We run after-school robotics workshops and need our own Arduino line follower kit, about 1,000 a year. Pupils build it in one session, and afterwards we own it, run it and pay for every repair. So I want them to put the drive together themselves and see it working, and I want our bench to be able to replace one worn piece without throwing the rest away. It drives on printed boards with a 10 mm black line on white, and the boards meet with steps of up to 1 mm. It has to turn on the spot. Speed on the level should stay between 0.12 and 0.25 m/s on any state of charge, because beginners' programs lose the line above that.

It carries a standard Uno and runs on the packs we already charge: lithium, 7.4 V (8.4 V full), 500 mAh, 60 x 17 x 13 mm, 30 g, with an XT30 plug and a balance lead. I need 30 minutes of driving per charge. Built robots live in tray compartments of 160 x 160 x 120 mm, and one teacher carries a class set, so keep each under 300 g with its pack. Pupils will grab the wheels: it must take its driven wheels being held for half a minute on a full pack in a 30 °C room. A button has to stop it whatever the program does, and it mustn't drive off when the pack is plugged in. Leave places for eight more sensors later.

Aim for 45 euros a kit in parts and labour, with the controller and pack in it and the tooling spread over five years. The maker is a small teaching-electronics shop with one plastics press. Its plastic tools have to open in one straight line, with no side movements, and one person packs the kits.

---

**What the boards and the pupils' hands ask**

On a level board this robot needs almost no torque. At 285 g, with about four fifths of the weight on the driven wheels, each tyre carries about 1.1 N and slips at roughly 0.018 N m. The hard case is a pupil's hand: both wheels held, full pack, half a minute. That case sizes the gears, the motor winding and the driver chip. Beginners' programs set the speed band, and the boards set the sensor height.

Turning on the spot asks for two driven wheels steered by their difference. A steered wheel would add a servo and couldn't pivot about the middle. The third support is a bought 12 mm steel ball, 58.5 mm behind the axle, which leaves the nose free for the sensors. The weight must then stay behind the axle, so motors and pack go to the rear.

Everything hangs on one round plate, 132 mm across. The tyres' outer corners lie 59 mm from the centre, inside the 66 mm rim, so no wheel catches as it pivots. A moulded plate would need the largest tool in the kit. At 1,000 a year and 45 euros I rout it from 3 mm polycarbonate instead, and hole positions stay free to change. Its inner corners are rounded to 0.8 mm or more, for a 1.5 mm cutter. Aluminium of that thickness would weigh about 85 g against 38 g, which breaks the mass limit.

**Two drive trains between the wheels**

Sealed gearmotors would be quick, but pupils couldn't build them and one worn gear would scrap the unit. I use an open twin gearbox on two size 130 motors. Set crosswise end to end, their 38 mm shafts alone would take 76 mm of the 80 mm between the tyres. Lengthwise, side by side, they fit in a case 54.4 mm wide over its walls, at the price of a crown gear to turn the drive through a right angle.

The motor runs at 11,500 rpm on 6 V and the tyre is 36 mm across. An 8-tooth pinion on a 34-tooth crown, then three stages of 12 to 36, gives 114.75:1 and 0.19 m/s. One stage fewer gives 0.57 m/s and one more gives 0.06 m/s, both outside the band. The three stages go to and fro between the axle and a cross shaft 12 mm away, so one step gear serves two places and saves a tool.

For the winding I take 7.5 ohm. The bridge drops about 1.4 V plus 1.15 ohm, so a held motor on a full pack draws (8.4 - 1.4) / 8.65 = 0.81 A. A 3 V winding of the same power has a quarter of the resistance and would draw 2.3 A, above the 2 A that a channel bears. At the wheel, 3.3 mN m x 114.75 x 0.65 gives 0.25 N m at stall. Working torque is 0.08 N m, over four times what the tyres can use.

At stall the last mesh carries 0.25 / 0.009 = 28 N. Over a 4.2 mm face at module 0.5, with a form factor near 0.3, that is about 44 MPa. Acetal yields near 65 MPa, so it takes that steady load; the jolt of grabbing a spinning wheel comes on top and has to be worked out. It runs well on steel in grease. The pinion is nylon, pressed on the motor shaft, and its bore has to be gauged because grip alone drives it. The final gear is keyed to a brass hub, whose set screw bears on a flat of a 3 mm hexagonal steel axle. Brass eyelets carry the axle, so its corners don't wear the case.

The case is a centre frame and two side cases in ABS. All three open straight along the axle: the motor cradles and the holes in the mounting ears are open outboard, so no tool needs a side core. Two M3 screws hang the gearbox from the plate, and four lugs bear on the plate to take the wheels' torque. With both wheels held, 0.5 N m over the 16 mm from screw to front lug is 31 N, shared by two lugs. An opening in each side case shows the final gear turning.

Wheel hubs are moulded ABS with a hexagonal socket and three thin crush ribs. I expect them to go on and off by hand with about 60 N. The rubber tyres stretch over six lobes without glue. A rubber moulder makes them, since their tread needs segments that draw sideways.

**Boards, heat and the line**

The pack lies on the plate under the controller, where its weight is low. Standoffs of 20 mm leave 5 mm between pack and solder tails. The motor board plugs in above with a 4 mm gap over the sockets; without it the board would sit on the 10.9 mm USB housing.

For the driver I choose an L298. A modern MOSFET driver runs cooler, but it would put nearly the whole 8.4 V of a full pack on the 6 V motors, and 0.19 x 8.4 / 6 = 0.27 m/s is outside the speed band. The L298's voltage drop keeps it at 0.22 m/s. With both wheels held it loses 2 x 0.81 x (1.4 + 1.15 x 0.81) = 3.8 W, plus about 0.3 W of its own supply. Its tab is soldered to the ground copper, which I put at 25 K/W.

The stop button is to toggle a latch on this board. The latch has to drive the bridge's enables, be off at power-up, and need nothing from the program. A 2 A resettable fuse beside the supply terminal guards against shorts. An L298 has no diodes of its own to take a motor's current when it switches off, so eight Schottky diodes tie its four outputs to supply and ground. They bear 2 A; a motor reversed on a full pack draws 1.6 A. The board has twelve three-pin sensor places.

The two reflective sensors sit 20.1 mm apart, with 14 mm between their housings, so a 10 mm line passes with 2 mm to spare each side. A standoff of 20 mm and a spacer of 6 mm would leave the eyes 5.25 mm up, too far for this type. A 3 mm ring, routed from the plate's offcuts, brings them to 2.25 mm.

Six sensor leads arch forward from the motor board and go down through the plate's windows. The motor wires come up through two rear holes to screw terminals.

**Building it and opening it again**

The gearbox goes together from the centre frame outwards: cross shaft, crown, motor, axle, gears, hub, then the side case with two pegs and three screws. The controller's standoffs go on the plate first, since the gearbox covers one of their nuts. Then come gearbox, ball, wheels, sensors, controller, motor board, leads and pack. To change a gear, the bench pulls the wheel, frees the motor wires, draws out the two M3 screws, slides the gearbox forward past the edge of the ball support and down, and opens one side. Both nuts sit clear of the controller's edge.

**Check against the brief**

- Tray: met; 138 x 132 mm and about 100 mm high over the arched leads, in 160 x 160 x 120 mm.
- Mass: to be weighed; the parts add up to about 279 g and the wires to about 6 g, so 285 g against 300 g. That leaves only 5% for error.
- Speed: slow end met by calculation; about 0.16 m/s at 6.6 V without load and 0.15 m/s at the tyres' slipping torque, against 0.12. Fast end not shown; 0.22 m/s on a full pack leaves 12% below 0.25, and the makers have to state the spread of motors and bridges.
- Driving time: met by calculation; 0.5 Ah / (2 x 0.31 + 0.15 A) = 39 minutes at working torque. The controller is rated from 7 V, so the last of the charge can't be used, but 30 minutes takes only 0.39 Ah even at this torque, and the tyres slip at under a quarter of it.
- Line and steps: clearance met. With the wheels just down a 1 mm step and the ball still up, the eyes dip 1.2 mm and keep 1 mm. With the wheels up and the ball still down they rise to about 3.4 mm; whether they still read the line there is to be tested; if not, they must hang nearer the axle.
- Turning on the spot, Uno and pack: met; each wheel reverses on its own, three posts match the Uno's holes, and the 17 mm pack has 21 mm between screw heads.
- Stop button: missed. The latch's circuit has to be worked out: one press must count once, and no pin that a program drives may override it.
- Safe plug-in: missed, since it hangs on the same latch. If the button is pressed while only a USB cable powers the controller, the latch would already be on when the pack is plugged in. A voltage detector on the motor supply, set above the 5 V of USB, must hold the latch off until the pack is there, and must do so even when that supply starts from nothing.
- Eight more sensors: met; seven free slots in the plate and the middle of the front one hold eight, and ten places remain on the board, but their pins have to be soldered in. At 25 mA each, eight more sensors add 0.2 A to the controller's regulator, whose heat, 1.2 W on a full pack, is then to be tested.
- Held wheels: to be tested. A motor gains about 20 K in half a minute, averaged over its mass; its winding gets hotter. The bridge, held until it settles, reaches 128 °C in a 25 °C room and 133 °C at 30 °C, against a limit of 130 °C. Whether half a minute from a warm start stops short of that has to be worked out, as has the winding's heat; there is no heat sink and little margin, and one must be added if it doesn't. Bare on the top board it could burn a pupil's finger, so a slotted guard of circuit-board material stands over it on two 8 mm spacers, 3.4 mm clear of its top. Air passes under the guard, and the 8 mm gap keeps most fingers out. But at the rear the bridge's metal tab ends level with the guard's edge, and a small finger coming in over the fuse might touch it; if it can, the guard must reach further back. The guard also holds back some heat, so the held-wheel test has to be run with it on. It has to show that a small finger can't reach the tab, and that the guard itself, its steel screws and the board around it, whose copper carries the bridge's heat, are safe to touch. The robot then draws 2 x 0.81 + 0.15 = 1.8 A, close to the rating of its 2 A fuse, which falls as the board warms, so the fuse may trip first and has to cool before the robot drives again; unless it holds 1.8 A on the warm board, a larger one is needed. The pinion's grip needs testing too.
- Building: pupils put the drive together themselves; whether one session is enough is to be tested; otherwise the sensors and boards must come ready-fitted.
- Single-piece repair: met for the drive, though how often a wheel hub's crush ribs can come off and still grip is to be tested. A failed bridge needs hot air, because its tab is soldered down, or a new motor board.
- Cost: not costed; the sum against 45 euros, with tools spread over 5,000 kits, has to be done before any are ordered. The cut plate, the shared step gear, bought standoffs and the absence of encoders serve it. Eight plastic tools are the main risk at this volume.
- Tools and packing: met; all eight open in a straight line, and 1,000 kits a year are about four a working day for one packer.

Two weak spots stay open. The mass centre is about 12.7 mm behind the axle and 38.9 mm high, so braking or backing harder than about 3.2 m/s² lifts the ball and dips the sensors. There is no front skid; our sample program ramps at 2 m/s² and the stop button is to let the robot coast, but a pupil's program that reverses at once can still tip it, so a skid has to be added. And the plate's rim is only 1.6 mm wide at the ends of the slots outside the wheels, where a dropped robot will give way first, so they have to be shortened. Acrylic would crack there, and broken acrylic cuts fingers, so the plate is polycarbonate, which bends before it breaks. It weighs the same but costs more to cut.

**Still open**

The model that follows doesn't have this yet, and no kit goes to pupils without it:

- the latch, with the detector that keeps it off
- the front skid and the shorter slots

design.py (build123d, millimetres) builds the pieces and their assembly, and ends with product, the parts list, where each made piece names the folder of its shop programs. Its other words: bodies: what moves as one, the first standing still; joins: how the copies of a body hold; joints: a tree, each at 0 in the pose drawn; couples: gears, screws, belts and cables; rolls: how it runs on the floor; cables: drawn only; order: each copy with the way it comes from, and how far; show: about six seconds of the product at work; slack: loose by nature, but captive; along: threaded on before the wire is fixed; in_place: wound, tied or threaded where it sits; yearly: how many are made in a year; spec: the ratings, loads, sizes and flows of such a product; drives: what moves each axis; tolerances: datums, sizes and fits that matter, by piece. Part 1 of 2:

FILE: design.py
"""A round two-wheel line follower kit. The nose points to -x, the left wheel to -y."""
import math

from build123d import *


DRAFT = 0.5
M3, M3_CLEAR, M3_TAP_DRILL = 3, 3.2, 2.5
NUT_AF, NUT_H, WASHER_D, WASHER_T = 5.5, 2.4, 7, 0.5

# Plate
PLATE_D, PLATE_T, PLATE_Z = 132, 3, 37.5
PLATE_TOP = PLATE_Z + PLATE_T
WINDOW_L, WINDOW_IN, WINDOW_OUT, WINDOW_R, CORNER_R = 45, 28.5, 59.5, 3, 0.8
INNER_TAB_L, INNER_TAB_Y, OUTER_TAB_L, OUTER_TAB_Y = 23, 35.5, 15, 57.5
SLOT_W, BRIDGE_SLOT_L, BRIDGE_SLOT_Y = 2.2, 22, 62.5
SLOT_R, SLOT_HALF, SENSOR_SLOT_HALF = 58, 8, 10
SLOT_ANGLES = (0, 30, 60, 120, 150, 210, 240, 300, 330)
WIRE_HOLE = (36.5, 33)
SPARE_HOLES = ((-38.5, 10.5), (-3, 18), (17.5, 24.5), (36.5, 40.5))
SPARE_SLOT_X, SPARE_SLOT_L = -6.5, 3

# Wheels
TYRE_D, TYRE_W, TRACK = 36, 16, 96
AXLE_Z = TYRE_D / 2
LUGS, LUG_H, LUG_W, LUG_SKEW, LUG_LAP, LUG_EDGE_R, SHOULDER_R = 22, 1.6, 2.3, 3.5, 0.4, 0.5, 1.4
SIDE_SEAM_R, SIDE_SEAM_W = 14.3, 0.8
TREAD_T, SIDEWALL_T = 1.5, 2.3  # the tyre is hollow
LOBES, LOBE_R, LOBE_AT, VALLEY_R, VALLEY_FILLET = 6, 3, 6.5, 7.8, 1.5
WHEEL_W, WHEEL_HOLE_D, WHEEL_HOLE_AT, TYRE_STRETCH = 15, 3.2, 6, 0.3
BEAD_RIB_W, BEAD_RIB_H = 1.5, 1.2  # ribs between the tyre's beads
SOCKET_PLAY, SOCKET_SEAT_L, WHEEL_DRAFT = 0.1, 8, 1
CRUSH_RIBS, CRUSH, CRUSH_RIB_R, CRUSH_RIB_L, CRUSH_RAMP_L = 3, 0.08, 0.25, 4, 1.5  # the wheel goes on and off with about 60 N

# Gears, module 0.5: 34/8 x 36/12 x 36/12 x 36/12 = 114.75
MODULE, PRESSURE_ANGLE, BACKLASH, LARGE_BACKLASH = 0.5, 20, 0.06, 0.02
PINION_TEETH, CROWN_TEETH, SMALL_TEETH, LARGE_TEETH = 8, 34, 12, 36
PINION_SHIFT, PINION_ROOT_R, PINION_TIP_R = 0.3, 1.55, 2.6
SPUR_SHIFT, SMALL_ROOT_R, SMALL_TIP_R, LARGE_ROOT_R, LARGE_TIP_R = 0.3, 2.5, 3.62, 8.2, 9.4
CROWN_RATIO, SPUR_RATIO = CROWN_TEETH / PINION_TEETH, LARGE_TEETH / SMALL_TEETH
GEAR_BORE, GEAR_FACE, STEP_L, END_PLAY, CROWN_PLAY = 3.6, 2.4, 7.1, 0.1, 0.05
CROWN_IN_R, CROWN_OUT_R, CROWN_DISC_T, CROWN_TOOTH_H, CROWN_ROOT_DEPTH = 8.3, 9.2, 1.3, 1.05, 2.75
PINION_L, PINION_COLLAR_L, PINION_GRIP, PINION_LEAD_L = 6.5, 1, 0.06, 1.5
PINION_BORE_LIMITS = (-0.045, 0.02)  # the bore's grip alone drives the pinion: its core pin is sized at the first shots, and the bore is gauged
FINAL_L, FINAL_SOCKET_DEPTH, FINAL_SOCKET_PLAY = 4.2, 2.5, 0.15
HUB_AF, HUB_BORE_AF, HUB_L, HUB_SCREW_AT, SET_SCREW_L = 10, 3.1, 6.3, 4.2, 4
AXLE_AF, AXLE_L, AXLE_BORE = 3, 52, 3.5
CROSS_SHAFT_D, CROSS_SHAFT_L, CROSS_HOLE_D = 3.5, 24.5, 3.55
EYELET_SEAT_D, EYELET_GRIP, EYELET_L, EYELET_FLANGE_D, EYELET_FLANGE_T = 5, 0.06, 2.2, 6.5, 0.5
GEAR_SPACER_D, GEAR_SPACER_L = 5, 3.1
CHAMFER = 0.3

# Motor, size 130
MOTOR_D, MOTOR_FLATS, MOTOR_L, MOTOR_CAP_L = 20, 15, 25, 5
MOTOR_NOSE_D, MOTOR_NOSE_L, MOTOR_TAIL_D, MOTOR_TAIL_L = 6, 1.6, 10, 2.3
MOTOR_SHAFT_D, MOTOR_SHAFT_OUT, MOTOR_SHAFT_L = 2, 9.5, 38
TAG_OFFSET, TAG_BACK, TAG_H = 3.5, 22.5, 2.5
VENT_D, VENT_BACK, NOTCH_SIZE, CAN_T = 2, 3, (3.5, 2), 0.6
MOTOR_X, MOTOR_Y, MOTOR_PLAY = 24.2, 11.1, 0.1

# Gear case. Its pieces have their origin on the axle: x to the rear, y up, z outboard
CROSS = (9.6, 7.2)  # 12 from the axle
CASE_FRONT, CASE_STEP, CASE_REAR, CASE_LOW, CASE_HIGH, CASE_R = -15, 24.5, 50.8, -10, 17.6, 2
TAIL_LOW, TAIL_HIGH, NECK_LOW, NECK_END = -0.5, 15, 3.5, 33
FRAME_HALF, WALL_IN, WALL_T, RIB_T, RIM_H = 1, 25.6, 1.6, 1.5, 1.2
RESTS_X, REST_L = (-11, 44), 5  # two lugs on each case bear on the plate and take the wheels' torque
CASTER_RELIEF = 3
SIGHT_AT, SIGHT_SIZE = (-8.2, 3), (6.2, 12)
LOW_SCREWS = ((-11.5, -6.5), (11.5, -6.5))  # a screw on each side of the axle holds the case when a wheel is pulled off
SCREW_POSTS, SCREW_POST_D, SCREW_BOSS_L = (*LOW_SCREWS, (20.8, 14.2)), 6.4, 3
CASE_SCREW_D, CASE_SCREW_L, PILOT_D = 2.9, 13, 2.3
PEG_POSTS, PEG_POST_D, PEG_D, PEG_PLAY = ((-11.5, 14.2), (20.8, -7)), 3.6, 2.2, 0.1
AXLE_BOSS_D, AXLE_BOSS_END, CROSS_BOSS_D, THRUST_RIB_T = 7.6, 6, 6.4, 1.2
CRADLE_H, CRADLE_RIB_X, CRADLE_RIB_L, FINGER_W = 13.5, 35, 14, 5
EAR_X, EAR_Y, EAR_END, EAR_W, EAR_T, GUSSET_T, GUSSET_H = 5, 31, 35.5, 11, 2.5, 1.2, 5
SPACER_D, SPACER_L, GEARBOX_SCREW_L = 6, 6, 16
WALL_OUT = WALL_IN + WALL_T
MOTOR_Z = AXLE_Z + CROSS[1]
REST_TOP = PLATE_Z - AXLE_Z
EAR_TOP = REST_TOP - SPACER_L
AXLE_START = FRAME_HALF + END_PLAY
PINION_GAP = MOTOR_SHAFT_OUT - PINION_L
CROWN_AT = MOTOR_Y - CROWN_ROOT_DEPTH - CROWN_DISC_T
FIRST_STEP_AT = AXLE_BOSS_END + EYELET_FLANGE_T + GEAR_SPACER_L + 2 * END_PLAY
SECOND_STEP_AT = FIRST_STEP_AT + FINAL_L + 2 * END_PLAY
CROWN_L = SECOND_STEP_AT - END_PLAY - CROWN_AT
FINAL_AT = FIRST_STEP_AT + STEP_L + END_PLAY
HUB_AT = FINAL_AT + FINAL_L - FINAL_SOCKET_DEPTH
MESH_ANGLE = math.degrees(math.atan2(CROSS[1], CROSS[0]))

# Ball support
CASTER_X, CASTER_EAR_Y, CASTER_SCREW_L = 58.5, 13.5, 30
BALL_D, CASTER_D, CASTER_EAR_W, CASTER_FLANGE_T, CASTER_MOUTH_Z, CASTER_SPACER_L = 12, 15, 9, 2, 3.2, 20
CASTER_TOP = PLATE_Z - CASTER_SPACER_L

# Posts
POST_AF, POST_L, STUD_L, POST_THREAD_L, POST_DRILL_L, RELIEF_D, RELIEF_W = 5, 20, 6, 8, 10, 2.3, 1.3

# Controller and shield: Arduino Uno outline, holes and 2.54 mm sockets
PITCH, PIN, PIN_HOLE, BOARD_T = 2.54, 0.64, 1, 1.6
CONTACT = PIN - 0.04  # a socket's spring contact closes on its pin
UNO_L, UNO_W, UNO_REAR = 68.58, 53.34, 44
UNO_Z = PLATE_TOP + POST_L
UNO_TOP = UNO_Z + BOARD_T


def uno(u, v):
    """A place on the Uno, measured from the corner by its power jack."""
    return (UNO_REAR - u, UNO_W / 2 - v)


UNO_POSTS, UNO_FREE_HOLE = (uno(66.04, 35.56), uno(66.04, 7.62), uno(13.97, 2.54)), uno(15.24, 50.8)
DIGITAL_SOCKETS, ANALOGUE_SOCKETS = (uno(54.61, 50.8), uno(32.77, 50.8)), (uno(57.15, 2.54), uno(39.37, 2.54))
SOCKET_H, SOCKET_DEPTH, STACK_GAP, UNO_SCREW_L = 8.5, 6, 4, 6
PROCESSOR_AT, USB_AT, JACK_AT, SOLDER_TAIL_L = uno(46.4, 16.4), uno(1.7, 38.1), uno(4.5, 7.8), 2
SHIELD_FRONT, SHIELD_REAR = -24, 43
SHIELD_Z = UNO_TOP + SOCKET_H + STACK_GAP
SHIELD_TOP = SHIELD_Z + BOARD_T
STACK_PIN_L, LEAD_L = BOARD_T + STACK_GAP + SOCKET_DEPTH, 3
STRIP_H, STRIP_PIN_L, PLUG_L, JUMPER_H = 2.5, 6, 14, 8
PIN_ROWS = [uno(63.5, 0)[0] + 2 * PITCH * k for k in range(3)]
PIN_GROUPS = [4 * PITCH * k for k in (-1.5, -0.5, 0.5, 1.5)]
SUPPLY_STRIPS, ENABLE_STRIP = ((35.5, 22), (35.5 + PITCH, 22)), (13.5, -19)
TERMINAL_PITCH, TERMINAL_DEPTH, TERMINAL_H, TERMINAL_HOLE, TERMINAL_WIRE_Z = 5, 7.6, 10, 1.3, 3
CAGE_SIZE, CAGE_MOUTH, CLAMP_SCREW_D, CLAMP_SCREW_TOP = (3.2, 4.4, 4.4), 2.4, 3, 9.4
MOTOR_TERMINAL, SUPPLY_TERMINAL = (27.8, 22.3), (38.5, 3)
TERMINALS = (((MOTOR_TERMINAL[0], -MOTOR_TERMINAL[1]), 0), (MOTOR_TERMINAL, 180), (SUPPLY_TERMINAL, 90))
BRIDGE_AT, BRIDGE_W, BRIDGE_BODY_L, BRIDGE_L, BRIDGE_H, BRIDGE_TAB_T = (13.5, 1), 20, 10.7, 17.5, 4.6, 1.6  # Multiwatt 15 H
BRIDGE_ROWS, BRIDGE_LEAD_Z, BRIDGE_LEAD_W, BRIDGE_LEAD_T, BRIDGE_LEAD_IN = (-3.3 - PITCH, -3.3), 2.7, 0.7, 0.5, 1.5
BRIDGE_BEND_R, BRIDGE_SHOULDER_W, BRIDGE_SHOULDER_L = 1.2, 1, 1.6
BRIDGE_PADS = [(BRIDGE_ROWS[k % 2], (7 - k) * PITCH / 2) for k in range(15)]
GUARD_AT, GUARD_SIZE, GUARD_SCREW_Y, GUARD_SPACER_L = (16, 1), (30, 34), 14, 8  # air passes under the guard; whether a small finger can reach the tab at its rear edge is to be tested
GUARD_SLOT, GUARD_SLOTS, GUARD_SLOT_PITCH = (18, 3), 5, 5.5
GUARD_SCREWS = [(GUARD_AT[0], GUARD_AT[1] + k * GUARD_SCREW_Y) for k in (-1, 1)]
GUARD_Z = SHIELD_TOP + GUARD_SPACER_L
DIODES_AT = [(x, BRIDGE_AT[1] + 5 * k) for x in (-3.7, 2.5) for k in (-1.5, -0.5, 0.5, 1.5)]
FUSE_AT = (38.5, 13.5)
CAPACITOR_AT, CAPACITOR_D, CAPACITOR_H = (36.8, -9.5), 10, 10.2
BUTTON_AT, BUTTON_LEGS, BUTTON_HOLE = (38, -21.5), (6.5, 4.5), 1.1
BUTTON_W, BUTTON_BODY_H, BUTTON_COVER_T, BUTTON_D, BUTTON_STUDS = 6, 3.2, 0.3, 3.5, 4.2

# Line sensors
SENSOR_X = -SLOT_R * math.cos(math.radians(SENSOR_SLOT_HALF))
SENSOR_Y = SLOT_R * math.sin(math.radians(SENSOR_SLOT_HALF))
SENSOR_W, SENSOR_NOSE, SENSOR_TAIL, SENSOR_SCREW_L = 9, 14.5, 15, 16
SENSOR_RING_D = 7
SENSOR_TOP = PLATE_Z - POST_L - SPACER_L - PLATE_T
SENSOR_Z = SENSOR_TOP - BOARD_T
EYE_X, EYE_SIZE, EYE_LEADS, EYE_HOLE = -10.6, (4.4, 6.1, 4.65), (2.1, 2.54), 0.8
SENSOR_PINS_X, ANGLE_STRIP_SET = 10.5, 1.5

# The battery slides in from the rear, between the support's screw heads, and is strapped down behind the controller
BATTERY_X, BATTERY_SIZE, BATTERY_R = 31, (60, 17, 13), 2.5
BATTERY_REAR, BATTERY_TOP = BATTERY_X + BATTERY_SIZE[0] / 2, PLATE_TOP + BATTERY_SIZE[2]
STRAP_X, STRAP_W, STRAP_T, STRAP_TAB_L = 46.5, 10, 1.2, 4
BALANCE_SIZE, BALANCE_PITCH = (7.5, 9.8, 4.1), 2.5  # JST XH, 3-way

# The XT30's socket stands on edge and is tied to the plate, through a hole and the end of a curved slot
XT30_SIZE, XT30_PLUG_L, XT30_SOCKET_L, XT30_NOSE_L, XT30_WALL, XT30_GRIP, XT30_PITCH = (5.2, 10.2), 7.5, 12.5, 6, 0.8, 0.04, 5
TIE_W, TIE_T, TIE_HEAD, TIE_FROM_BACK = 2.5, 1, (4.5, 4.5, 3.5), 3
TIE_ANGLE = math.radians(SLOT_ANGLES[1] - SLOT_HALF)
TIE_SPAN = XT30_SIZE[0] + TIE_T
XT30_X, TIE_Y, XT30_Z = SLOT_R * math.cos(TIE_ANGLE) - TIE_SPAN / 2, SLOT_R * math.sin(TIE_ANGLE), PLATE_TOP + XT30_SIZE[1] / 2
XT30_SOCKET_BACK = TIE_Y - TIE_FROM_BACK
XT30_PLUG_BACK = XT30_SOCKET_BACK + XT30_SOCKET_L + XT30_PLUG_L

ON_FLOOR = (Align.CENTER, Align.CENTER, Align.MIN)
HANGING = (Align.CENTER, Align.CENTER, Align.MAX)


def polar(radius, degrees):
    return (radius * math.cos(math.radians(degrees)), radius * math.sin(math.radians(degrees)))


def both_sides(*points):
    return [(x, side * y) for x, y in points for side in (-1, 1)]


def hexagon(across_flats):
    with BuildSketch(mode=Mode.PRIVATE) as sketch:
        RegularPolygon(across_flats / 2, 6, major_radius=False)
    return sketch.sketch


def lead_in(bore, z=0.0, way=1, depth=CHAMFER, wider=CHAMFER):
    """The cone at the mouth of a bore that runs from z along way."""
    return Solid.make_cone(bore / 2 + wider, bore / 2, depth, Plane((0, 0, z), z_dir=(0, 0, way)))


# ---------------------------------------------------------------- plate, posts and spacers
def make_plate():
    with BuildSketch() as window:
        with Locations((0, (WINDOW_IN + WINDOW_OUT) / 2)):
            Rectangle(WINDOW_L, WINDOW_OUT - WINDOW_IN)
        fillet(window.vertices().group_by(Axis.Y)[-1], WINDOW_R)
        with Locations((0, WINDOW_IN)):
            Rectangle(INNER_TAB_L, 2 * (INNER_TAB_Y - WINDOW_IN), mode=Mode.SUBTRACT)
        with Locations((0, WINDOW_OUT)):
            Rectangle(OUTER_TAB_L, 2 * (WINDOW_OUT - OUTER_TAB_Y), mode=Mode.SUBTRACT)
        fillet([v for v in window.vertices() if v.Y < WINDOW_OUT - WINDOW_R - 0.1 or abs(v.X) <= OUTER_TAB_L / 2 + 0.1], CORNER_R)
        with Locations((0, BRIDGE_SLOT_Y)):
            RectangleRounded(BRIDGE_SLOT_L, SLOT_W, CORNER_R)
    slots = [(angle, SLOT_HALF) for angle in SLOT_ANGLES] + [(180, SENSOR_SLOT_HALF)]
    with BuildPart() as plate:
        with BuildSketch():
            Circle(PLATE_D / 2)
            add([window.sketch, window.sketch.rotate(Axis.Z, 180)], mode=Mode.SUBTRACT)
            for angle, half in slots:
                with BuildLine(mode=Mode.PRIVATE) as arc:
                    CenterArc((0, 0), SLOT_R, angle - half, 2 * half)
                SlotArc(arc.edge(), SLOT_W, mode=Mode.SUBTRACT)
                with Locations(*[polar(SLOT_R, angle + k * half) for k in (-1, 0, 1)]):
                    Circle(M3_CLEAR / 2, mode=Mode.SUBTRACT)
            with Locations(*both_sides((SPARE_SLOT_X, EAR_Y))):
                SlotCenterToCenter(SPARE_SLOT_L, M3_CLEAR, mode=Mode.SUBTRACT)
            with Locations(*both_sides((EAR_X, EAR_Y), (CASTER_X, CASTER_EAR_Y), WIRE_HOLE, *SPARE_HOLES), *UNO_POSTS, (XT30_X - TIE_SPAN / 2, TIE_Y)):
                Circle(M3_CLEAR / 2, mode=Mode.SUBTRACT)
            with Locations(*both_sides((STRAP_X, (BATTERY_SIZE[1] + SLOT_W) / 2))):
                RectangleRounded(STRAP_W + 2 * CORNER_R, SLOT_W, CORNER_R, mode=Mode.SUBTRACT)
        extrude(amount=PLATE_T)
    return plate.part


def make_post():
    """Hexagon from z = 0 up, tapped M3 at the top, with an M3 stud below."""
    with BuildPart() as post:
        extrude(hexagon(POST_AF), amount=POST_L)
        with BuildSketch(Plane.XZ):
            Polygon((0, 0), (0, -STUD_L), (M3 / 2 - CHAMFER, -STUD_L), (M3 / 2, CHAMFER - STUD_L), (M3 / 2, -RELIEF_W),
                    (RELIEF_D / 2, -RELIEF_W), (RELIEF_D / 2, 0), align=None)
        revolve(axis=Axis.Z)
        with Locations((0, 0, POST_L)):
            Cylinder(M3 / 2, POST_THREAD_L, align=HANGING, mode=Mode.SUBTRACT)
            Cylinder(M3_TAP_DRILL / 2, POST_DRILL_L, align=HANGING, mode=Mode.SUBTRACT)
    return post.part


def sleeve(outside, bore, length):
    with BuildPart() as part:
        with BuildSketch():
            Circle(outside / 2)
            Circle(bore / 2, mode=Mode.SUBTRACT)
        extrude(amount=length)
    return part.part


def make_spacer(length):
    return sleeve(SPACER_D, M3_CLEAR, length)


def make_sensor_ring():
    return sleeve(SENSOR_RING_D, M3_CLEAR, PLATE_T)


# ---------------------------------------------------------------- wheels
def lobed_outline(shrink=0.0):
    with BuildSketch(mode=Mode.PRIVATE) as sketch:
        Circle(VALLEY_R - shrink)
        with PolarLocations(LOBE_AT, LOBES):
            Circle(LOBE_R - shrink)
        fillet([v for v in sketch.vertices() if abs(math.hypot(v.X, v.Y) - VALLEY_R + shrink) < 0.01], VALLEY_FILLET + shrink)
    return sketch.sketch


def make_wheel_hub():
    """The outer face is at +z. The 3 mm hexagon axle slides in the socket, crushes three ribs at its end, and stops on its floor."""
    floor = AXLE_START + AXLE_L - TRACK / 2
    with BuildPart() as rib:
        with BuildSketch(Plane.XZ):
            Polygon((0, 0), (CRUSH_RIB_R, 0), (CRUSH_RIB_R, -CRUSH_RIB_L), (CRUSH_RIB_R / 4, -CRUSH_RIB_L - CRUSH_RAMP_L), (0, -CRUSH_RIB_L - CRUSH_RAMP_L), align=None)
        revolve(axis=Axis.Z)
    with BuildPart() as hub:
        extrude(lobed_outline(), amount=WHEEL_W / 2, taper=WHEEL_DRAFT)
        with BuildSketch():
            with PolarLocations(LOBE_AT + LOBE_R, LOBES):
                Rectangle(2 * BEAD_RIB_H, BEAD_RIB_W)
        extrude(amount=TYRE_W / 2 - SIDEWALL_T, taper=DRAFT)
        with BuildSketch():
            with PolarLocations(WHEEL_HOLE_AT, LOBES):
                Circle(WHEEL_HOLE_D / 2)
        extrude(amount=WHEEL_W / 2, taper=-WHEEL_DRAFT, mode=Mode.SUBTRACT)
        mirror(about=Plane.XY)
        seat = Plane.XY.offset(floor - SOCKET_SEAT_L) * hexagon(AXLE_AF + SOCKET_PLAY)
        extrude(seat, amount=SOCKET_SEAT_L, mode=Mode.SUBTRACT)
        extrude(seat, amount=-WHEEL_W, taper=-DRAFT, mode=Mode.SUBTRACT)
        with Locations((0, 0, -WHEEL_W / 2)):
            Cone(AXLE_BORE / 2 + 2 * CHAMFER, AXLE_AF / 2, 3 * CHAMFER, align=ON_FLOOR, mode=Mode.SUBTRACT)
        with Locations((0, 0, floor)), PolarLocations(AXLE_AF / 2 - CRUSH + CRUSH_RIB_R, CRUSH_RIBS, start_angle=90):
            add(rib.part)
    return hub.part


def make_tyre():
    carcass_r, half = TYRE_D / 2 - LUG_H, TYRE_W / 2
    with BuildPart() as envelope:
        Cylinder(TYRE_D / 2, TYRE_W)
        fillet(envelope.edges().filter_by(GeomType.CIRCLE), LUG_EDGE_R)
    with BuildPart() as lug:
        with BuildSketch(Plane.YZ.offset(carcass_r - SHOULDER_R)):
            Polygon((-LUG_SKEW / 2 - LUG_W / 2, -LUG_LAP), (-LUG_SKEW / 2 + LUG_W / 2, -LUG_LAP),
                    (LUG_SKEW / 2 + LUG_W / 2, half + 1), (LUG_SKEW / 2 - LUG_W / 2, half + 1), align=None)
        extrude(amount=LUG_H + 2 * SHOULDER_R)
        add(envelope.part.rotate(Axis.Z, 180), mode=Mode.INTERSECT)
    with BuildPart() as tyre:
        Cylinder(carcass_r, TYRE_W, rotation=(0, 0, 180 / LUGS / 2))
        fillet(tyre.edges().filter_by(GeomType.CIRCLE), SHOULDER_R - 0.2)
        with PolarLocations(0, LUGS):
            add(lug.part)
        with PolarLocations(0, LUGS, start_angle=180 / LUGS):
            add(lug.part.mirror(Plane.XY))
        with Locations((0, 0, -half), (0, 0, half)):
            Torus(SIDE_SEAM_R, SIDE_SEAM_W / 2, mode=Mode.SUBTRACT)
        Cylinder(carcass_r - TREAD_T, TYRE_W - 2 * SIDEWALL_T, mode=Mode.SUBTRACT)
        extrude(lobed_outline(TYRE_STRETCH), amount=TYRE_W, both=True, mode=Mode.SUBTRACT)
    return tyre.part


# ---------------------------------------------------------------- gears and shafts
def half_tooth_angle(teeth, shift, radius, backlash=BACKLASH):
    """Half the angle, in radians, that an involute tooth fills at this radius."""
    alpha = math.radians(PRESSURE_ANGLE)
    pitch_r = MODULE * teeth / 2
    thickness = MODULE * (math.pi / 2 + 2 * shift * math.tan(alpha)) - backlash
    local = math.acos(min(1, pitch_r * math.cos(alpha) / radius))
    return thickness / (2 * pitch_r) + (math.tan(alpha) - alpha) - (math.tan(local) - local)


def gear_outline(teeth, shift, root_r, tip_r, backlash=BACKLASH):
    """Involute spur teeth with full round roots, the first one centred on +x."""
    base_r = MODULE * teeth / 2 * math.cos(math.radians(PRESSURE_ANGLE))
    flank = [(r, math.degrees(half_tooth_angle(teeth, shift, r, backlash))) for r in (base_r, (base_r + tip_r) / 2, tip_r)]
    step, foot = 360 / teeth, flank[0][1]
    with BuildSketch(mode=Mode.PRIVATE) as sketch:
        with BuildLine():
            for at in (k * step for k in range(teeth)):
                for side in (-1, 1):
                    ThreePointArc(*[polar(r, at + side * angle) for r, angle in flank])
                ThreePointArc(*[polar(tip_r, at + k * flank[-1][1]) for k in (-1, 0, 1)])
                ThreePointArc(polar(base_r, at + foot), polar(root_r, at + step / 2), polar(base_r, at + step - foot))
        make_face()
    return sketch.sketch


def small_teeth():
    return gear_outline(SMALL_TEETH, SPUR_SHIFT, SMALL_ROOT_R, SMALL_TIP_R)


def large_teeth():
    return gear_outline(LARGE_TEETH, -SPUR_SHIFT, LARGE_ROOT_R, LARGE_TIP_R, LARGE_BACKLASH)


def pinion_lead_in():
    return lead_in(MOTOR_SHAFT_D - PINION_GRIP, depth=PINION_LEAD_L)


def make_pinion():
    """The collar at z = 0 faces the motor; the bore grips its 2 mm shaft. It is pressed against a flat anvil until the shaft's end is flush."""
    with BuildPart() as pinion:
        extrude(gear_outline(PINION_TEETH, PINION_SHIFT, PINION_ROOT_R, PINION_TIP_R), amount=PINION_L)
        Cylinder(PINION_TIP_R + 0.15, PINION_COLLAR_L, align=ON_FLOOR)
        Hole((MOTOR_SHAFT_D - PINION_GRIP) / 2)
        add(pinion_lead_in(), mode=Mode.SUBTRACT)
    return pinion.part


def crown_tooth_section(radius):
    """At each radius a face gear's tooth is the rack that rolls on the pinion there."""
    rolling_r = radius / CROWN_RATIO
    slope = math.tan(math.acos(MODULE * PINION_TEETH / 2 * math.cos(math.radians(PRESSURE_ANGLE)) / rolling_r))
    half = rolling_r * (math.pi / PINION_TEETH - half_tooth_angle(PINION_TEETH, PINION_SHIFT, rolling_r)) - BACKLASH
    pitch_z, tip_z = CROWN_DISC_T + CROWN_ROOT_DEPTH - rolling_r, CROWN_DISC_T + CROWN_TOOTH_H
    root, tip = half + (pitch_z - CROWN_DISC_T) * slope, half + (pitch_z - tip_z) * slope
    with BuildSketch(Plane.YZ.offset(radius), mode=Mode.PRIVATE) as sketch:
        Polygon((-root, CROWN_DISC_T), (root, CROWN_DISC_T), (tip, tip_z), (-tip, tip_z), align=None)
    return sketch.sketch


def make_crown_gear():
    with BuildPart() as tooth:
        loft([crown_tooth_section(CROWN_IN_R), crown_tooth_section(CROWN_OUT_R - 0.05)], ruled=True)
    with BuildPart() as gear:
        Cylinder(CROWN_OUT_R, CROWN_DISC_T, align=ON_FLOOR)
        with PolarLocations(0, CROWN_TEETH, start_angle=180 / CROWN_TEETH):
            add(tooth.part)
        extrude(small_teeth(), amount=CROWN_L)
        Hole(GEAR_BORE / 2)
        add(lead_in(GEAR_BORE), mode=Mode.SUBTRACT)
    return gear.part


def make_step_gear():
    with BuildPart() as gear:
        extrude(large_teeth(), amount=GEAR_FACE)
        extrude(small_teeth(), amount=STEP_L)
        Hole(GEAR_BORE / 2)
        add(lead_in(GEAR_BORE), mode=Mode.SUBTRACT)
    return gear.part


def make_final_gear():
    with BuildPart() as gear:
        extrude(large_teeth(), amount=FINAL_L)
        socket = Plane.XY.offset(FINAL_L - CHAMFER) * hexagon(HUB_AF + FINAL_SOCKET_PLAY)
        extrude(socket, amount=CHAMFER - FINAL_SOCKET_DEPTH, mode=Mode.SUBTRACT)
        loft([socket, Plane.XY.offset(FINAL_L) * hexagon(HUB_AF + FINAL_SOCKET_PLAY + 2 * CHAMFER)], ruled=True, mode=Mode.SUBTRACT)
        Hole(AXLE_BORE / 2)
        add(lead_in(AXLE_BORE), mode=Mode.SUBTRACT)
    return gear.part


def make_gear_hub():
    """Keys into the final gear. The hexagon bore turns a flat of the axle to the M3 set screw, which enters from +y and is set in threadlocker."""
    with BuildPart() as hub:
        extrude(hexagon(HUB_AF), amount=HUB_L)
        extrude(hexagon(HUB_BORE_AF), amount=HUB_L, mode=Mode.SUBTRACT)
        add(lead_in(AXLE_AF, depth=2 * CHAMFER, wider=2 * CHAMFER), mode=Mode.SUBTRACT)
        with BuildSketch(Plane.XZ):
            with Locations((0, HUB_SCREW_AT)):
                Circle(M3 / 2)
        extrude(amount=-HUB_AF, mode=Mode.SUBTRACT)
    return hub.part


def make_axle():
    with BuildPart() as axle:
        extrude(hexagon(AXLE_AF), amount=AXLE_L)
        with BuildSketch(Plane.XZ):
            end_r, run = AXLE_AF / 2 - CHAMFER, 1
            Polygon((0, 0), (end_r, 0), (end_r + run, run), (end_r + run, AXLE_L - run), (end_r, AXLE_L), (0, AXLE_L), align=None)
        revolve(axis=Axis.Z, mode=Mode.INTERSECT)
    return axle.part


def make_cross_shaft():
    with BuildPart() as shaft:
        Cylinder(CROSS_SHAFT_D / 2, CROSS_SHAFT_L, align=ON_FLOOR)
        chamfer(shaft.edges().filter_by(GeomType.CIRCLE), CHAMFER)
    return shaft.part


def make_eyelet():
    """The flange bears on z = 0; the body runs to +z."""
    with BuildPart() as eyelet:
        Cylinder((EYELET_SEAT_D + EYELET_GRIP) / 2, EYELET_L, align=ON_FLOOR)
        chamfer(eyelet.edges().sort_by(Axis.Z)[-1], CHAMFER)
        Cylinder(EYELET_FLANGE_D / 2, EYELET_FLANGE_T, align=HANGING)
        Hole(AXLE_BORE / 2)
        add(lead_in(AXLE_BORE, -EYELET_FLANGE_T), mode=Mode.SUBTRACT)
    return eyelet.part


def make_gear_spacer():
    """The axle enters at the top."""
    with BuildPart() as spacer:
        Cylinder(GEAR_SPACER_D / 2, GEAR_SPACER_L, align=ON_FLOOR)
        Hole(GEAR_BORE / 2)
        add(lead_in(GEAR_BORE, GEAR_SPACER_L, -1), mode=Mode.SUBTRACT)
    return spacer.part


# ---------------------------------------------------------------- gear case
CRADLES = ((MOTOR_X - MOTOR_PLAY - RIB_T / 2, MOTOR_NOSE_D), (MOTOR_X + MOTOR_L + MOTOR_PLAY + RIB_T / 2, MOTOR_TAIL_D))


def make_centre_frame():
    """The wall between the two gear trains, with the posts, bosses and motor cradles of both sides. Axles and cross shafts stop on it."""
    flat = MOTOR_FLATS / 2 + MOTOR_PLAY / 2 + RIB_T / 2
    low, high = CROSS[1] - flat - RIB_T, CROSS[1] + flat + RIB_T
    face = Plane.XY.offset(FRAME_HALF)
    with BuildPart() as frame:
        with BuildSketch() as wall:
            Polygon((CASE_FRONT, CASE_LOW), (CASE_STEP, CASE_LOW), (CASE_STEP, low), (CASE_REAR + 0.5 - CASTER_RELIEF, low),
                    (CASE_REAR + 0.5, low + CASTER_RELIEF), (CASE_REAR + 0.5, high), (CASE_STEP + 3, high), (CASE_STEP, CASE_HIGH), (CASE_FRONT, CASE_HIGH), align=None)
            fillet(wall.vertices(), CASE_R / 2)
        extrude(amount=FRAME_HALF)
        with BuildSketch(face):
            Circle(AXLE_BOSS_D / 2)
        extrude(amount=AXLE_BOSS_END - FRAME_HALF, taper=DRAFT)
        with BuildSketch(face):
            with Locations(CROSS):
                Circle(CROSS_BOSS_D / 2)
        extrude(amount=CROWN_AT - CROWN_PLAY - FRAME_HALF, taper=DRAFT)
        with BuildSketch(face):  # backs the crown gear where the pinion pushes on it
            with Locations((CROSS[0] + CROWN_OUT_R, CROSS[1])):
                Rectangle(CROWN_OUT_R, THRUST_RIB_T, align=(Align.MAX, Align.CENTER))
        extrude(amount=CROWN_AT - CROWN_PLAY - FRAME_HALF, taper=DRAFT)
        with BuildSketch(face):
            with Locations(*SCREW_POSTS):
                Circle(SCREW_POST_D / 2)
        extrude(amount=WALL_IN - SCREW_BOSS_L - FRAME_HALF, taper=DRAFT)
        with BuildSketch(face):
            with Locations(*PEG_POSTS):
                Circle(PEG_POST_D / 2)
        extrude(amount=WALL_IN - FRAME_HALF, taper=DRAFT)
        with Locations(*[(x, y, WALL_IN) for x, y in PEG_POSTS]):
            Cylinder(PEG_D / 2, WALL_T, align=ON_FLOOR)
        chamfer(frame.edges().group_by(Axis.Z)[-1], CHAMFER)
        with BuildSketch(face):
            with Locations(*[(x, CROSS[1]) for x, _ in CRADLES]):
                Rectangle(RIB_T, MOTOR_FLATS)
            with Locations((CRADLE_RIB_X, CROSS[1] - flat), (CRADLE_RIB_X, CROSS[1] + flat)):
                Rectangle(CRADLE_RIB_L, RIB_T)
        extrude(amount=CRADLE_H - FRAME_HALF, taper=DRAFT)
        for x, boss_d in CRADLES:
            seat_r = (boss_d + MOTOR_PLAY) / 2
            with BuildSketch(Plane.YZ.offset(x)):
                with Locations((CROSS[1], MOTOR_Y)):
                    Circle(seat_r)
                    Polygon((-seat_r, 0), (seat_r, 0), (seat_r + CHAMFER, seat_r + 1), (-seat_r - CHAMFER, seat_r + 1), align=None)
            extrude(amount=RIB_T, both=True, mode=Mode.SUBTRACT)
        with BuildSketch(Plane.XY.offset(WALL_IN - SCREW_BOSS_L)):
            with Locations(*SCREW_POSTS):
                Circle(PILOT_D / 2)
        extrude(amount=SCREW_BOSS_L - WALL_IN, taper=DRAFT, mode=Mode.SUBTRACT)
        with Locations((0, 0, AXLE_BOSS_END)):
            Cylinder(EYELET_SEAT_D / 2, EYELET_L + CHAMFER, align=HANGING, mode=Mode.SUBTRACT)
        add(lead_in(EYELET_SEAT_D, AXLE_BOSS_END, -1), mode=Mode.SUBTRACT)
        with BuildSketch(face):
            Circle(AXLE_BORE / 2 + CHAMFER)
        extrude(amount=AXLE_BOSS_END, taper=-DRAFT, mode=Mode.SUBTRACT)
        with BuildSketch(face):
            with Locations(CROSS):
                Circle(CROSS_HOLE_D / 2)
        extrude(amount=CROWN_AT, taper=-DRAFT, mode=Mode.SUBTRACT)
        with Locations(CROSS):
            add(lead_in(CROSS_HOLE_D, CROWN_AT - CROWN_PLAY, -1), mode=Mode.SUBTRACT)
        mirror(about=Plane.XY)
    return frame.part


def case_lead_ins():
    """For the eyelet and the pegs."""
    return [lead_in(EYELET_SEAT_D, WALL_IN), *[Pos(*p) * lead_in(PEG_D + PEG_PLAY, WALL_IN) for p in PEG_POSTS]]


def make_left_case():
    inside, outside = Plane.XY.offset(WALL_IN), Plane.XY.offset(WALL_OUT)
    boss_end = SECOND_STEP_AT + STEP_L + END_PLAY
    with BuildPart() as ear:
        with BuildSketch(outside):
            with Locations((EAR_X, EAR_TOP - EAR_T / 2)):
                Rectangle(EAR_W, EAR_T)
            with Locations((EAR_X, EAR_TOP - (EAR_T + GUSSET_H) / 2)):
                with GridLocations(EAR_W - GUSSET_T, 0, 2, 1):
                    Rectangle(GUSSET_T, EAR_T + GUSSET_H)
        extrude(amount=EAR_END - WALL_OUT, taper=DRAFT)
        with BuildSketch(Plane.YZ.offset(EAR_X)):
            under = EAR_TOP - EAR_T
            Polygon((under - GUSSET_H, WALL_OUT + RIM_H), (under - 0.5, EAR_END), (under - GUSSET_H, EAR_END), align=None)
        extrude(amount=EAR_W, both=True, mode=Mode.SUBTRACT)
        with BuildSketch(Plane.XZ):
            with Locations((EAR_X, EAR_Y)):
                Circle(M3_CLEAR / 2)
                Polygon((-M3_CLEAR / 2, 0), (M3_CLEAR / 2, 0), (M3_CLEAR / 2 + 0.1, EAR_END - EAR_Y), (-M3_CLEAR / 2 - 0.1, EAR_END - EAR_Y), align=None)
        extrude(amount=-CASE_HIGH, mode=Mode.SUBTRACT)
    with BuildPart() as case:
        with BuildSketch(inside) as wall:
            Polygon((CASE_FRONT, CASE_LOW), (CASE_STEP, CASE_LOW), (CASE_STEP, NECK_LOW), (NECK_END, NECK_LOW), (NECK_END, TAIL_LOW),
                    (CASE_REAR + 0.5, TAIL_LOW), (CASE_REAR + 0.5, TAIL_HIGH), (CASE_STEP + 3, TAIL_HIGH), (CASE_STEP, CASE_HIGH), (CASE_FRONT, CASE_HIGH), align=None)
            with Locations(*[(x, REST_TOP) for x in RESTS_X]):
                Rectangle(REST_L, REST_TOP - TAIL_HIGH, align=(Align.CENTER, Align.MAX))
            fillet(wall.vertices(), CASE_R / 3)
            with Locations(SIGHT_AT):
                RectangleRounded(*SIGHT_SIZE, CASE_R, mode=Mode.SUBTRACT)
        extrude(amount=WALL_T)
        with BuildSketch(outside):
            with Locations((CASE_FRONT + RIB_T / 2, SIGHT_AT[1])):
                Rectangle(RIB_T, SIGHT_SIZE[1] + CASE_R)
            with Locations((CASE_STEP - RIB_T / 2, 1)):
                Rectangle(RIB_T, 2 * -CASE_LOW - CASE_R)
        extrude(amount=RIM_H)
        with BuildSketch(inside):
            Circle(AXLE_BOSS_D / 2)
        extrude(amount=EYELET_L)
        add(ear.part)
        with BuildSketch(inside):
            with Locations(*SCREW_POSTS):
                Circle(SCREW_POST_D / 2)
        extrude(amount=-SCREW_BOSS_L, taper=DRAFT)
        with BuildSketch(inside):
            with Locations(CROSS):
                Circle(CROSS_BOSS_D / 2)
        extrude(amount=boss_end - WALL_IN, taper=DRAFT)
        for x, boss_d in CRADLES:  # fingers that keep the motor in its cradles
            with BuildSketch(inside):
                with Locations((x, CROSS[1])):
                    Rectangle(RIB_T, FINGER_W)
            extrude(amount=MOTOR_Y + (boss_d + MOTOR_PLAY) / 2 - WALL_IN, taper=DRAFT)
        with Locations((*CROSS, FRAME_HALF + CROSS_SHAFT_L + END_PLAY)):
            Cylinder(CROSS_HOLE_D / 2, WALL_IN, align=HANGING, mode=Mode.SUBTRACT)
        with Locations(CROSS):
            add(lead_in(CROSS_HOLE_D, boss_end), mode=Mode.SUBTRACT)
        with BuildSketch(outside):
            Circle(EYELET_SEAT_D / 2)
            with Locations(*SCREW_POSTS):
                Circle(M3_CLEAR / 2)
            with Locations(*PEG_POSTS):
                Circle((PEG_D + PEG_PLAY) / 2)
        extrude(amount=WALL_T + SCREW_BOSS_L, both=True, mode=Mode.SUBTRACT)
        add(case_lead_ins(), mode=Mode.SUBTRACT)
    return case.part


def make_right_case():
    with BuildPart() as case:
        mirror(make_left_case(), about=Plane.XY)
    return case.part


# ---------------------------------------------------------------- boards
def shield_holes():
    """(x, y, diameter) of every lead hole."""
    rows = [(x + (k - 3.5) * PITCH, y) for x, y in DIGITAL_SOCKETS for k in range(8)]
    rows += [(x + (k - 2.5) * PITCH, y) for x, y in ANALOGUE_SOCKETS for k in range(6)]
    rows += [(x, y + k * PITCH) for x, y in [(x, y) for x in PIN_ROWS for y in PIN_GROUPS] + list(SUPPLY_STRIPS) for k in (-1, 0, 1)]
    rows += [(ENABLE_STRIP[0] + k * PITCH / 2, ENABLE_STRIP[1]) for k in (-1, 1)]
    rows += [(BRIDGE_AT[0] + x, BRIDGE_AT[1] + y) for x, y in BRIDGE_PADS]
    holes = [(x, y, PIN_HOLE) for x, y in rows]
    for (x, y), turn in TERMINALS:
        holes += [(x + dx, y + dy, TERMINAL_HOLE) for dx, dy in (polar(k * TERMINAL_PITCH / 2, turn) for k in (-1, 1))]
    return holes + [(BUTTON_AT[0] + i * BUTTON_LEGS[0] / 2, BUTTON_AT[1] + k * BUTTON_LEGS[1] / 2, BUTTON_HOLE) for i in (-1, 1) for k in (-1, 1)]


def make_shield():
    holes = shield_holes() + [(x, y, M3_CLEAR) for x, y in GUARD_SCREWS]
    with BuildPart() as board:
        with BuildSketch():
            with Locations(((SHIELD_FRONT + SHIELD_REAR) / 2, 0)):
                Rectangle(SHIELD_REAR - SHIELD_FRONT, UNO_W)
            for size in {d for _, _, d in holes}:
                with Locations(*[(x, y) for x, y, d in holes if d == size]):
                    Circle(size / 2, mode=Mode.SUBTRACT)
        extrude(amount=BOARD_T)
    return board.part


def make_bridge_guard():
    """Keeps fingers off the hot motor bridge; the slots let its heat out."""
    with BuildPart() as guard:
        with BuildSketch():
            RectangleRounded(*GUARD_SIZE, SPACER_D / 2)
            with GridLocations(0, 2 * GUARD_SCREW_Y, 1, 2):
                Circle(M3_CLEAR / 2, mode=Mode.SUBTRACT)
            with GridLocations(GUARD_SLOT_PITCH, 0, GUARD_SLOTS, 1):
                SlotOverall(*GUARD_SLOT, rotation=90, mode=Mode.SUBTRACT)
        extrude(amount=BOARD_T)
    return guard.part


def make_sensor_board():
    """The origin is the screw hole."""
    with BuildPart() as board:
        with BuildSketch():
            with Locations(((SENSOR_TAIL - SENSOR_NOSE) / 2, 0)):
                Rectangle(SENSOR_NOSE + SENSOR_TAIL, SENSOR_W)
            Circle(M3_CLEAR / 2, mode=Mode.SUBTRACT)
            with Locations((EYE_X, 0)), GridLocations(*EYE_LEADS, 2, 2):
                Circle(EYE_HOLE / 2, mode=Mode.SUBTRACT)
            with Locations((SENSOR_PINS_X, 0)), GridLocations(0, PITCH, 1, 3):
                Circle(PIN_HOLE / 2, mode=Mode.SUBTRACT)
        extrude(amount=BOARD_T)
    return board.part


# ---------------------------------------------------------------- bought: fasteners
def pan_screw(d, length, head_d, head_h, point):
    with BuildPart() as screw:
        Cylinder(head_d / 2, head_h, align=ON_FLOOR)
        fillet(screw.edges().sort_by(Axis.Z)[-1], head_h / 2)
        with BuildSketch(Plane.XZ):
            Polygon((0, 0), (0, -length), (max(d / 2 - point, 0.3), -length), (d / 2, point - length), (d / 2, 0), align=None)
        revolve(axis=Axis.Z)
        with BuildSketch(Plane.XY.offset(head_h)):
            Rectangle(d, d / 4)
            Rectangle(d / 4, d)
        extrude(amount=-0.6 * head_h, mode=Mode.SUBTRACT)
    return screw.part


def make_screw(length):
    return pan_screw(M3, length, 5.6, 2.4, 0.35)


def make_case_screw():
    return pan_screw(CASE_SCREW_D, CASE_SCREW_L, 5.5, 2.4, 2.3)


def make_set_screw():
    with BuildPart() as screw:
        Cylinder(M3 / 2, SET_SCREW_L, align=HANGING)
        chamfer(screw.edges().sort_by(Axis.Z)[0], 0.35)
        extrude(hexagon(1.5), amount=-1.2, mode=Mode.SUBTRACT)
    return screw.part


def make_nut():
    with BuildPart() as nut:
        Cylinder(NUT_AF / math.sqrt(3) + 0.05, NUT_H, align=ON_FLOOR)
        chamfer(nut.edges().filter_by(GeomType.CIRCLE), 0.4)
        extrude(hexagon(NUT_AF), amount=NUT_H, mode=Mode.INTERSECT)
        Hole(M3 / 2)
    return nut.part


# ---------------------------------------------------------------- bought: motor, ball support, battery
def motor_outline():
    with BuildSketch(mode=Mode.PRIVATE) as sketch:
        Circle(MOTOR_D / 2)
        Rectangle(MOTOR_D + 1, MOTOR_FLATS, mode=Mode.INTERSECT)
    return sketch.sketch


def make_motor_can():
    with BuildPart() as can:
        extrude(motor_outline(), amount=MOTOR_CAP_L - MOTOR_L)
        fillet(can.edges().group_by(Axis.Z)[-1], 0.8)
        Cylinder(MOTOR_NOSE_D / 2, MOTOR_NOSE_L, align=ON_FLOOR)
        with Locations((0, 0, -VENT_BACK)), GridLocations(MOTOR_D, 0, 2, 1):
            Cylinder(VENT_D / 2, 2 * CAN_T, rotation=(0, 90, 0), mode=Mode.SUBTRACT)
        with Locations((0, 0, MOTOR_CAP_L - MOTOR_L)), GridLocations(MOTOR_D, 0, 2, 1):
            Box(2 * CAN_T, *NOTCH_SIZE, align=ON_FLOOR, mode=Mode.SUBTRACT)
        Hole(MOTOR_SHAFT_D / 2 + 0.02)
    return can.part


def make_motor_cap():
    """The brush cap with its two solder tags."""
    with BuildPart() as cap:
        with BuildSketch(Plane.XY.offset(-MOTOR_L)):
            add(motor_outline())
        extrude(amount=MOTOR_CAP_L)
        with Locations((0, 0, -MOTOR_L)):
            Cylinder(MOTOR_TAIL_D / 2, MOTOR_TAIL_L, align=HANGING)
        Hole(MOTOR_SHAFT_D / 2 + 0.02)
        with Locations((0, -(MOTOR_FLATS + TAG_H) / 2, -TAG_BACK)), GridLocations(2 * TAG_OFFSET, 0, 2, 1):
            Box(1.8, TAG_H, 0.4)
    return cap.part


def make_motor_rotor():
    with BuildPart() as rotor:
        with Locations((0, 0, MOTOR_SHAFT_OUT)):
            Cylinder(MOTOR_SHAFT_D / 2, MOTOR_SHAFT_L, align=HANGING)
        chamfer(rotor.edges().filter_by(GeomType.CIRCLE), 0.2)
    return rotor.part


def make_caster_cup():
    """The origin is on the floor, under the ball."""
    flange_z = CASTER_TOP - CASTER_FLANGE_T
    with BuildPart() as cup:
        with BuildSketch(Plane.XY.offset(flange_z)):
            SlotCenterToCenter(2 * CASTER_EAR_Y, CASTER_EAR_W, rotation=90)
            Circle(CASTER_D / 2)
            with Locations(*both_sides((0, CASTER_EAR_Y))):
                Circle(M3_CLEAR / 2, mode=Mode.SUBTRACT)
        extrude(amount=CASTER_FLANGE_T)
        with Locations((0, 0, CASTER_MOUTH_Z)):
            Cone(BALL_D / 2 + 1, CASTER_D / 2, flange_z - CASTER_MOUTH_Z, align=ON_FLOOR)
        with Locations((0, 0, BALL_D / 2)):
            Sphere(BALL_D / 2 + 0.05, mode=Mode.SUBTRACT)
    return cup.part


def make_caster_ball():
    with BuildPart() as ball:
        Sphere(BALL_D / 2)
    return ball.part


def xt30_outline(inset=0.0):
    """Two chamfered corners key the poles."""
    with BuildSketch(mode=Mode.PRIVATE) as sketch:
        Rectangle(XT30_SIZE[0] - 2 * inset, XT30_SIZE[1] - 2 * inset)
        chamfer(sketch.vertices().group_by(Axis.Y)[0], 1.5 - 0.6 * inset)
    return sketch.sketch


def make_battery_plug():
    with BuildPart() as plug:
        extrude(xt30_outline(), amount=XT30_PLUG_L)
        extrude(xt30_outline(XT30_WALL), amount=XT30_PLUG_L + XT30_NOSE_L)
    return plug.part


def make_supply_socket():
    with BuildPart() as socket:
        extrude(xt30_outline(), amount=XT30_SOCKET_L)
        extrude(xt30_outline(XT30_WALL + XT30_GRIP / 2), amount=XT30_NOSE_L, mode=Mode.SUBTRACT)
    return socket.part


def make_battery():
    with BuildPart() as pack:
        Box(*BATTERY_SIZE, align=ON_FLOOR)
        fillet(pack.edges().filter_by(Axis.X), BATTERY_R)
    return pack.part


def make_balance_plug():
    """The charger's pins enter from -x."""
    with BuildPart() as plug:
        Box(*BALANCE_SIZE, align=ON_FLOOR)
        with Locations((-BALANCE_SIZE[0] / 2, 0, BALANCE_SIZE[2] / 2)), GridLocations(0, BALANCE_PITCH, 1, 3):
            Box(BALANCE_SIZE[0], PIN_HOLE, PIN_HOLE, mode=Mode.SUBTRACT)
    return plug.part


def band(width, height, thickness, top_r):
    """A loop drawn tight round the plate and what stands on it; the plate's top is at y = 0."""
    with BuildSketch(mode=Mode.PRIVATE) as inside:
        with Locations((0, -PLATE_T)):
            Rectangle(width, PLATE_T + height, align=(Align.CENTER, Align.MIN))
        if top_r:
            fillet(inside.vertices().group_by(Axis.Y)[-1], top_r)
    with BuildSketch(mode=Mode.PRIVATE) as loop:
        offset(inside.sketch, thickness)
        add(inside.sketch, mode=Mode.SUBTRACT)
    return loop.sketch


def make_battery_strap():
    """Its end laps over on top and stands out as a tab."""
    _, width, height = BATTERY_SIZE
    with BuildPart() as strap:
        with BuildSketch(Plane.YZ):
            add(band(width, height, STRAP_T, BATTERY_R))
            with Locations((BATTERY_R - width / 2, height + STRAP_T)):
                Rectangle(width - 2 * BATTERY_R + STRAP_TAB_L, STRAP_T, align=(Align.MIN, Align.MIN))
        extrude(amount=STRAP_W / 2, both=True)
    return strap.part


def make_cable_tie():
    with BuildPart() as tie:
        extrude(Plane.XZ * band(*XT30_SIZE, TIE_T, 0), amount=TIE_W / 2, both=True)
        with Locations((0, 0, XT30_SIZE[1])):
            Box(*TIE_HEAD, align=ON_FLOOR)
    return tie.part


# ---------------------------------------------------------------- bought: controller
def make_controller():
    """With the solder tails of its sockets, processor, USB socket and jack."""
    with BuildPart() as board:
        with BuildSketch():
            Polygon(*[uno(u, v) for u, v in ((0, 0), (66.04, 0), (66.04, 2.54), (UNO_L, 5.08), (UNO_L, 37.85), (66.04, 40.39),
                                             (66.04, 51.82), (64.52, UNO_W), (0, UNO_W))], align=None)
            with Locations(*UNO_POSTS, UNO_FREE_HOLE):
                Circle(M3_CLEAR / 2, mode=Mode.SUBTRACT)
        extrude(amount=BOARD_T)
        with BuildSketch():
            for places, ways in ((DIGITAL_SOCKETS, 8), (ANALOGUE_SOCKETS, 6)):
                with Locations(*places), GridLocations(PITCH, 0, ways, 1):
                    Rectangle(PIN, PIN)
            with Locations(PROCESSOR_AT), GridLocations(PITCH, 3 * PITCH, 14, 2):
                Rectangle(PIN, PIN)
            with Locations(USB_AT, JACK_AT), GridLocations(PITCH, PITCH, 2, 2, align=(Align.MAX, Align.CENTER)):
                Rectangle(PIN, PIN)
        extrude(amount=-SOLDER_TAIL_L)
    return board.part


def socket_strip(ways, pin_length=0.0):
    """Takes 0.64 square pins at 2.54 pitch."""
    with BuildPart() as strip:
        Box(ways * PITCH, PITCH - 0.04, SOCKET_H, align=ON_FLOOR)
        with Locations((0, 0, SOCKET_H)), GridLocations(PITCH, 0, ways, 1):
            Box(CONTACT, CONTACT, SOCKET_DEPTH, align=HANGING, mode=Mode.SUBTRACT)
        with BuildSketch(Plane.XY.offset(SOCKET_H)):
            with GridLocations(PITCH, 0, ways, 1):
                Rectangle(1.7, 1.7)
        extrude(amount=-0.6, taper=35, mode=Mode.SUBTRACT)
        if pin_length:
            with GridLocations(PITCH, 0, ways, 1):
                Box(PIN, PIN, pin_length, align=HANGING)
    return strip.part


def make_usb_socket():
    """USB type B, mouth toward +x."""
    with BuildPart() as socket:
        Box(16, 12, 10.9, align=ON_FLOOR)
        with BuildSketch(Plane.YZ.offset(8)) as mouth:
            with Locations((0, 5.6)):
                Rectangle(8.45, 7.78)
                chamfer(mouth.vertices().group_by(Axis.Y)[-1], 1.4)
                Rectangle(5.6, 3.2, mode=Mode.SUBTRACT)
        extrude(amount=-9, mode=Mode.SUBTRACT)
    return socket.part

def make_power_jack():
    """5.5 x 2.1 barrel jack, mouth toward +x."""
    with BuildPart() as jack:
        with BuildSketch(Plane.YZ.offset(-6.4)):
            Rectangle(9, 6.5, align=(Align.CENTER, Align.MIN))
            with Locations((0, 6.5)):
                Circle(4.2)
        extrude(amount=12.8)
        with Locations((4.7, 0, 0)):
            Box(3.4, 9, 10.9, align=ON_FLOOR)
        with BuildSketch(Plane.YZ.offset(6.4)):
            with Locations((0, 6.5)):
                Circle(3.15)
                Circle(1, mode=Mode.SUBTRACT)
        extrude(amount=-9.5, mode=Mode.SUBTRACT)
    return jack.part


def make_processor():
    """ATmega328P in its 28-way socket."""
    with BuildPart() as chip:
        Box(14 * PITCH, 10, 3.5, align=ON_FLOOR)
        Box(14 * PITCH - 1, 7, 7.2, align=ON_FLOOR)
        with GridLocations(PITCH, 7.4, 14, 2):
            Box(1.3, 0.5, 5.6, align=ON_FLOOR)
    return chip.part


def can_capacitor(d, height):
    with BuildPart() as can:
        Cylinder(d / 2, height, align=ON_FLOOR)
        fillet(can.edges().sort_by(Axis.Z)[-1], 0.4)
        with BuildSketch() as base:
            Rectangle(d + 0.3, d + 0.3)
            chamfer(base.vertices().group_by(Axis.Y)[-1], d / 6)
        extrude(amount=1.2)
    return can.part


def make_crystal():
    with BuildPart() as crystal:
        with BuildSketch():
            SlotOverall(11, 4.6)
        extrude(amount=3.5)
    return crystal.part


def tact_switch(legs):
    with BuildPart() as switch:
        Box(BUTTON_W, BUTTON_W, BUTTON_BODY_H, align=ON_FLOOR)
        Cylinder(BUTTON_D / 2, 5, align=ON_FLOOR)
        with GridLocations(BUTTON_STUDS, BUTTON_STUDS, 2, 2):
            Cylinder(0.5, 3.9, align=ON_FLOOR)
        if legs:
            with Locations((0, 0, 2)), GridLocations(*BUTTON_LEGS, 2, 2):
                Box(0.6, 0.7, 2 + LEAD_L, align=HANGING)
    return switch.part


def make_button_cover():
    with BuildPart() as cover:
        with BuildSketch(Plane.XY.offset(BUTTON_BODY_H)):
            Rectangle(BUTTON_W, BUTTON_W)
            Circle(BUTTON_D / 2, mode=Mode.SUBTRACT)
            with GridLocations(BUTTON_STUDS, BUTTON_STUDS, 2, 2):
                Circle(0.5, mode=Mode.SUBTRACT)
        extrude(amount=BUTTON_COVER_T)
    return cover.part


# ---------------------------------------------------------------- bought: parts on the shield and the sensors
def make_pin_row(ways):
    """A pin strip with its black carrier, which lies along y."""
    with BuildPart() as row:
        with BuildSketch():
            with GridLocations(0, PITCH, 1, ways):
                RectangleRounded(PITCH - 0.04, PITCH - 0.04, 0.4)
            Rectangle(1.7, PITCH * (ways - 1))
        extrude(amount=STRIP_H)
        with Locations((0, 0, -LEAD_L)), GridLocations(0, PITCH, 1, ways):
            Box(PIN, PIN, LEAD_L + STRIP_H + STRIP_PIN_L, align=ON_FLOOR)
    return row.part


def make_angle_strip():
    with BuildPart() as strip:
        with Locations((ANGLE_STRIP_SET + STRIP_H / 2, 0, 0)):
            Box(STRIP_H, 3 * PITCH, PITCH, align=ON_FLOOR)
        with GridLocations(0, PITCH, 1, 3):
            with Locations((0, 0, (PITCH + PIN) / 2)):
                Box(PIN, PIN, LEAD_L + (PITCH + PIN) / 2, align=HANGING)
            with Locations((0, 0, PITCH / 2)):
                Box(ANGLE_STRIP_SET + STRIP_H + STRIP_PIN_L, PIN, PIN, align=(Align.MIN, Align.CENTER, Align.CENTER))
    return strip.part


def make_lead_plug():
    """Single-way crimp housing for a 0.64 square pin."""
    with BuildPart() as plug:
        Box(PITCH - 0.1, PITCH - 0.1, PLUG_L, align=ON_FLOOR)
        Box(CONTACT, CONTACT, STRIP_PIN_L + 1, align=ON_FLOOR, mode=Mode.SUBTRACT)
        with Locations((-PITCH / 2, 0, 8.5)):
            Box(0.8, 1.2, 2.5, mode=Mode.SUBTRACT)
    return plug.part


def make_jumper():
    with BuildPart() as jumper:
        Box(PITCH - 0.1, 2 * PITCH - 0.1, JUMPER_H, align=ON_FLOOR)
        with GridLocations(0, PITCH, 1, 2):
            Box(CONTACT, CONTACT, STRIP_PIN_L + 0.3, align=ON_FLOOR, mode=Mode.SUBTRACT)
        with Locations((0, 0, JUMPER_H - 1.2)), GridLocations(PITCH, 0, 2, 1):
            Box(0.7, 2 * PITCH, 0.8, mode=Mode.SUBTRACT)
    return jumper.part
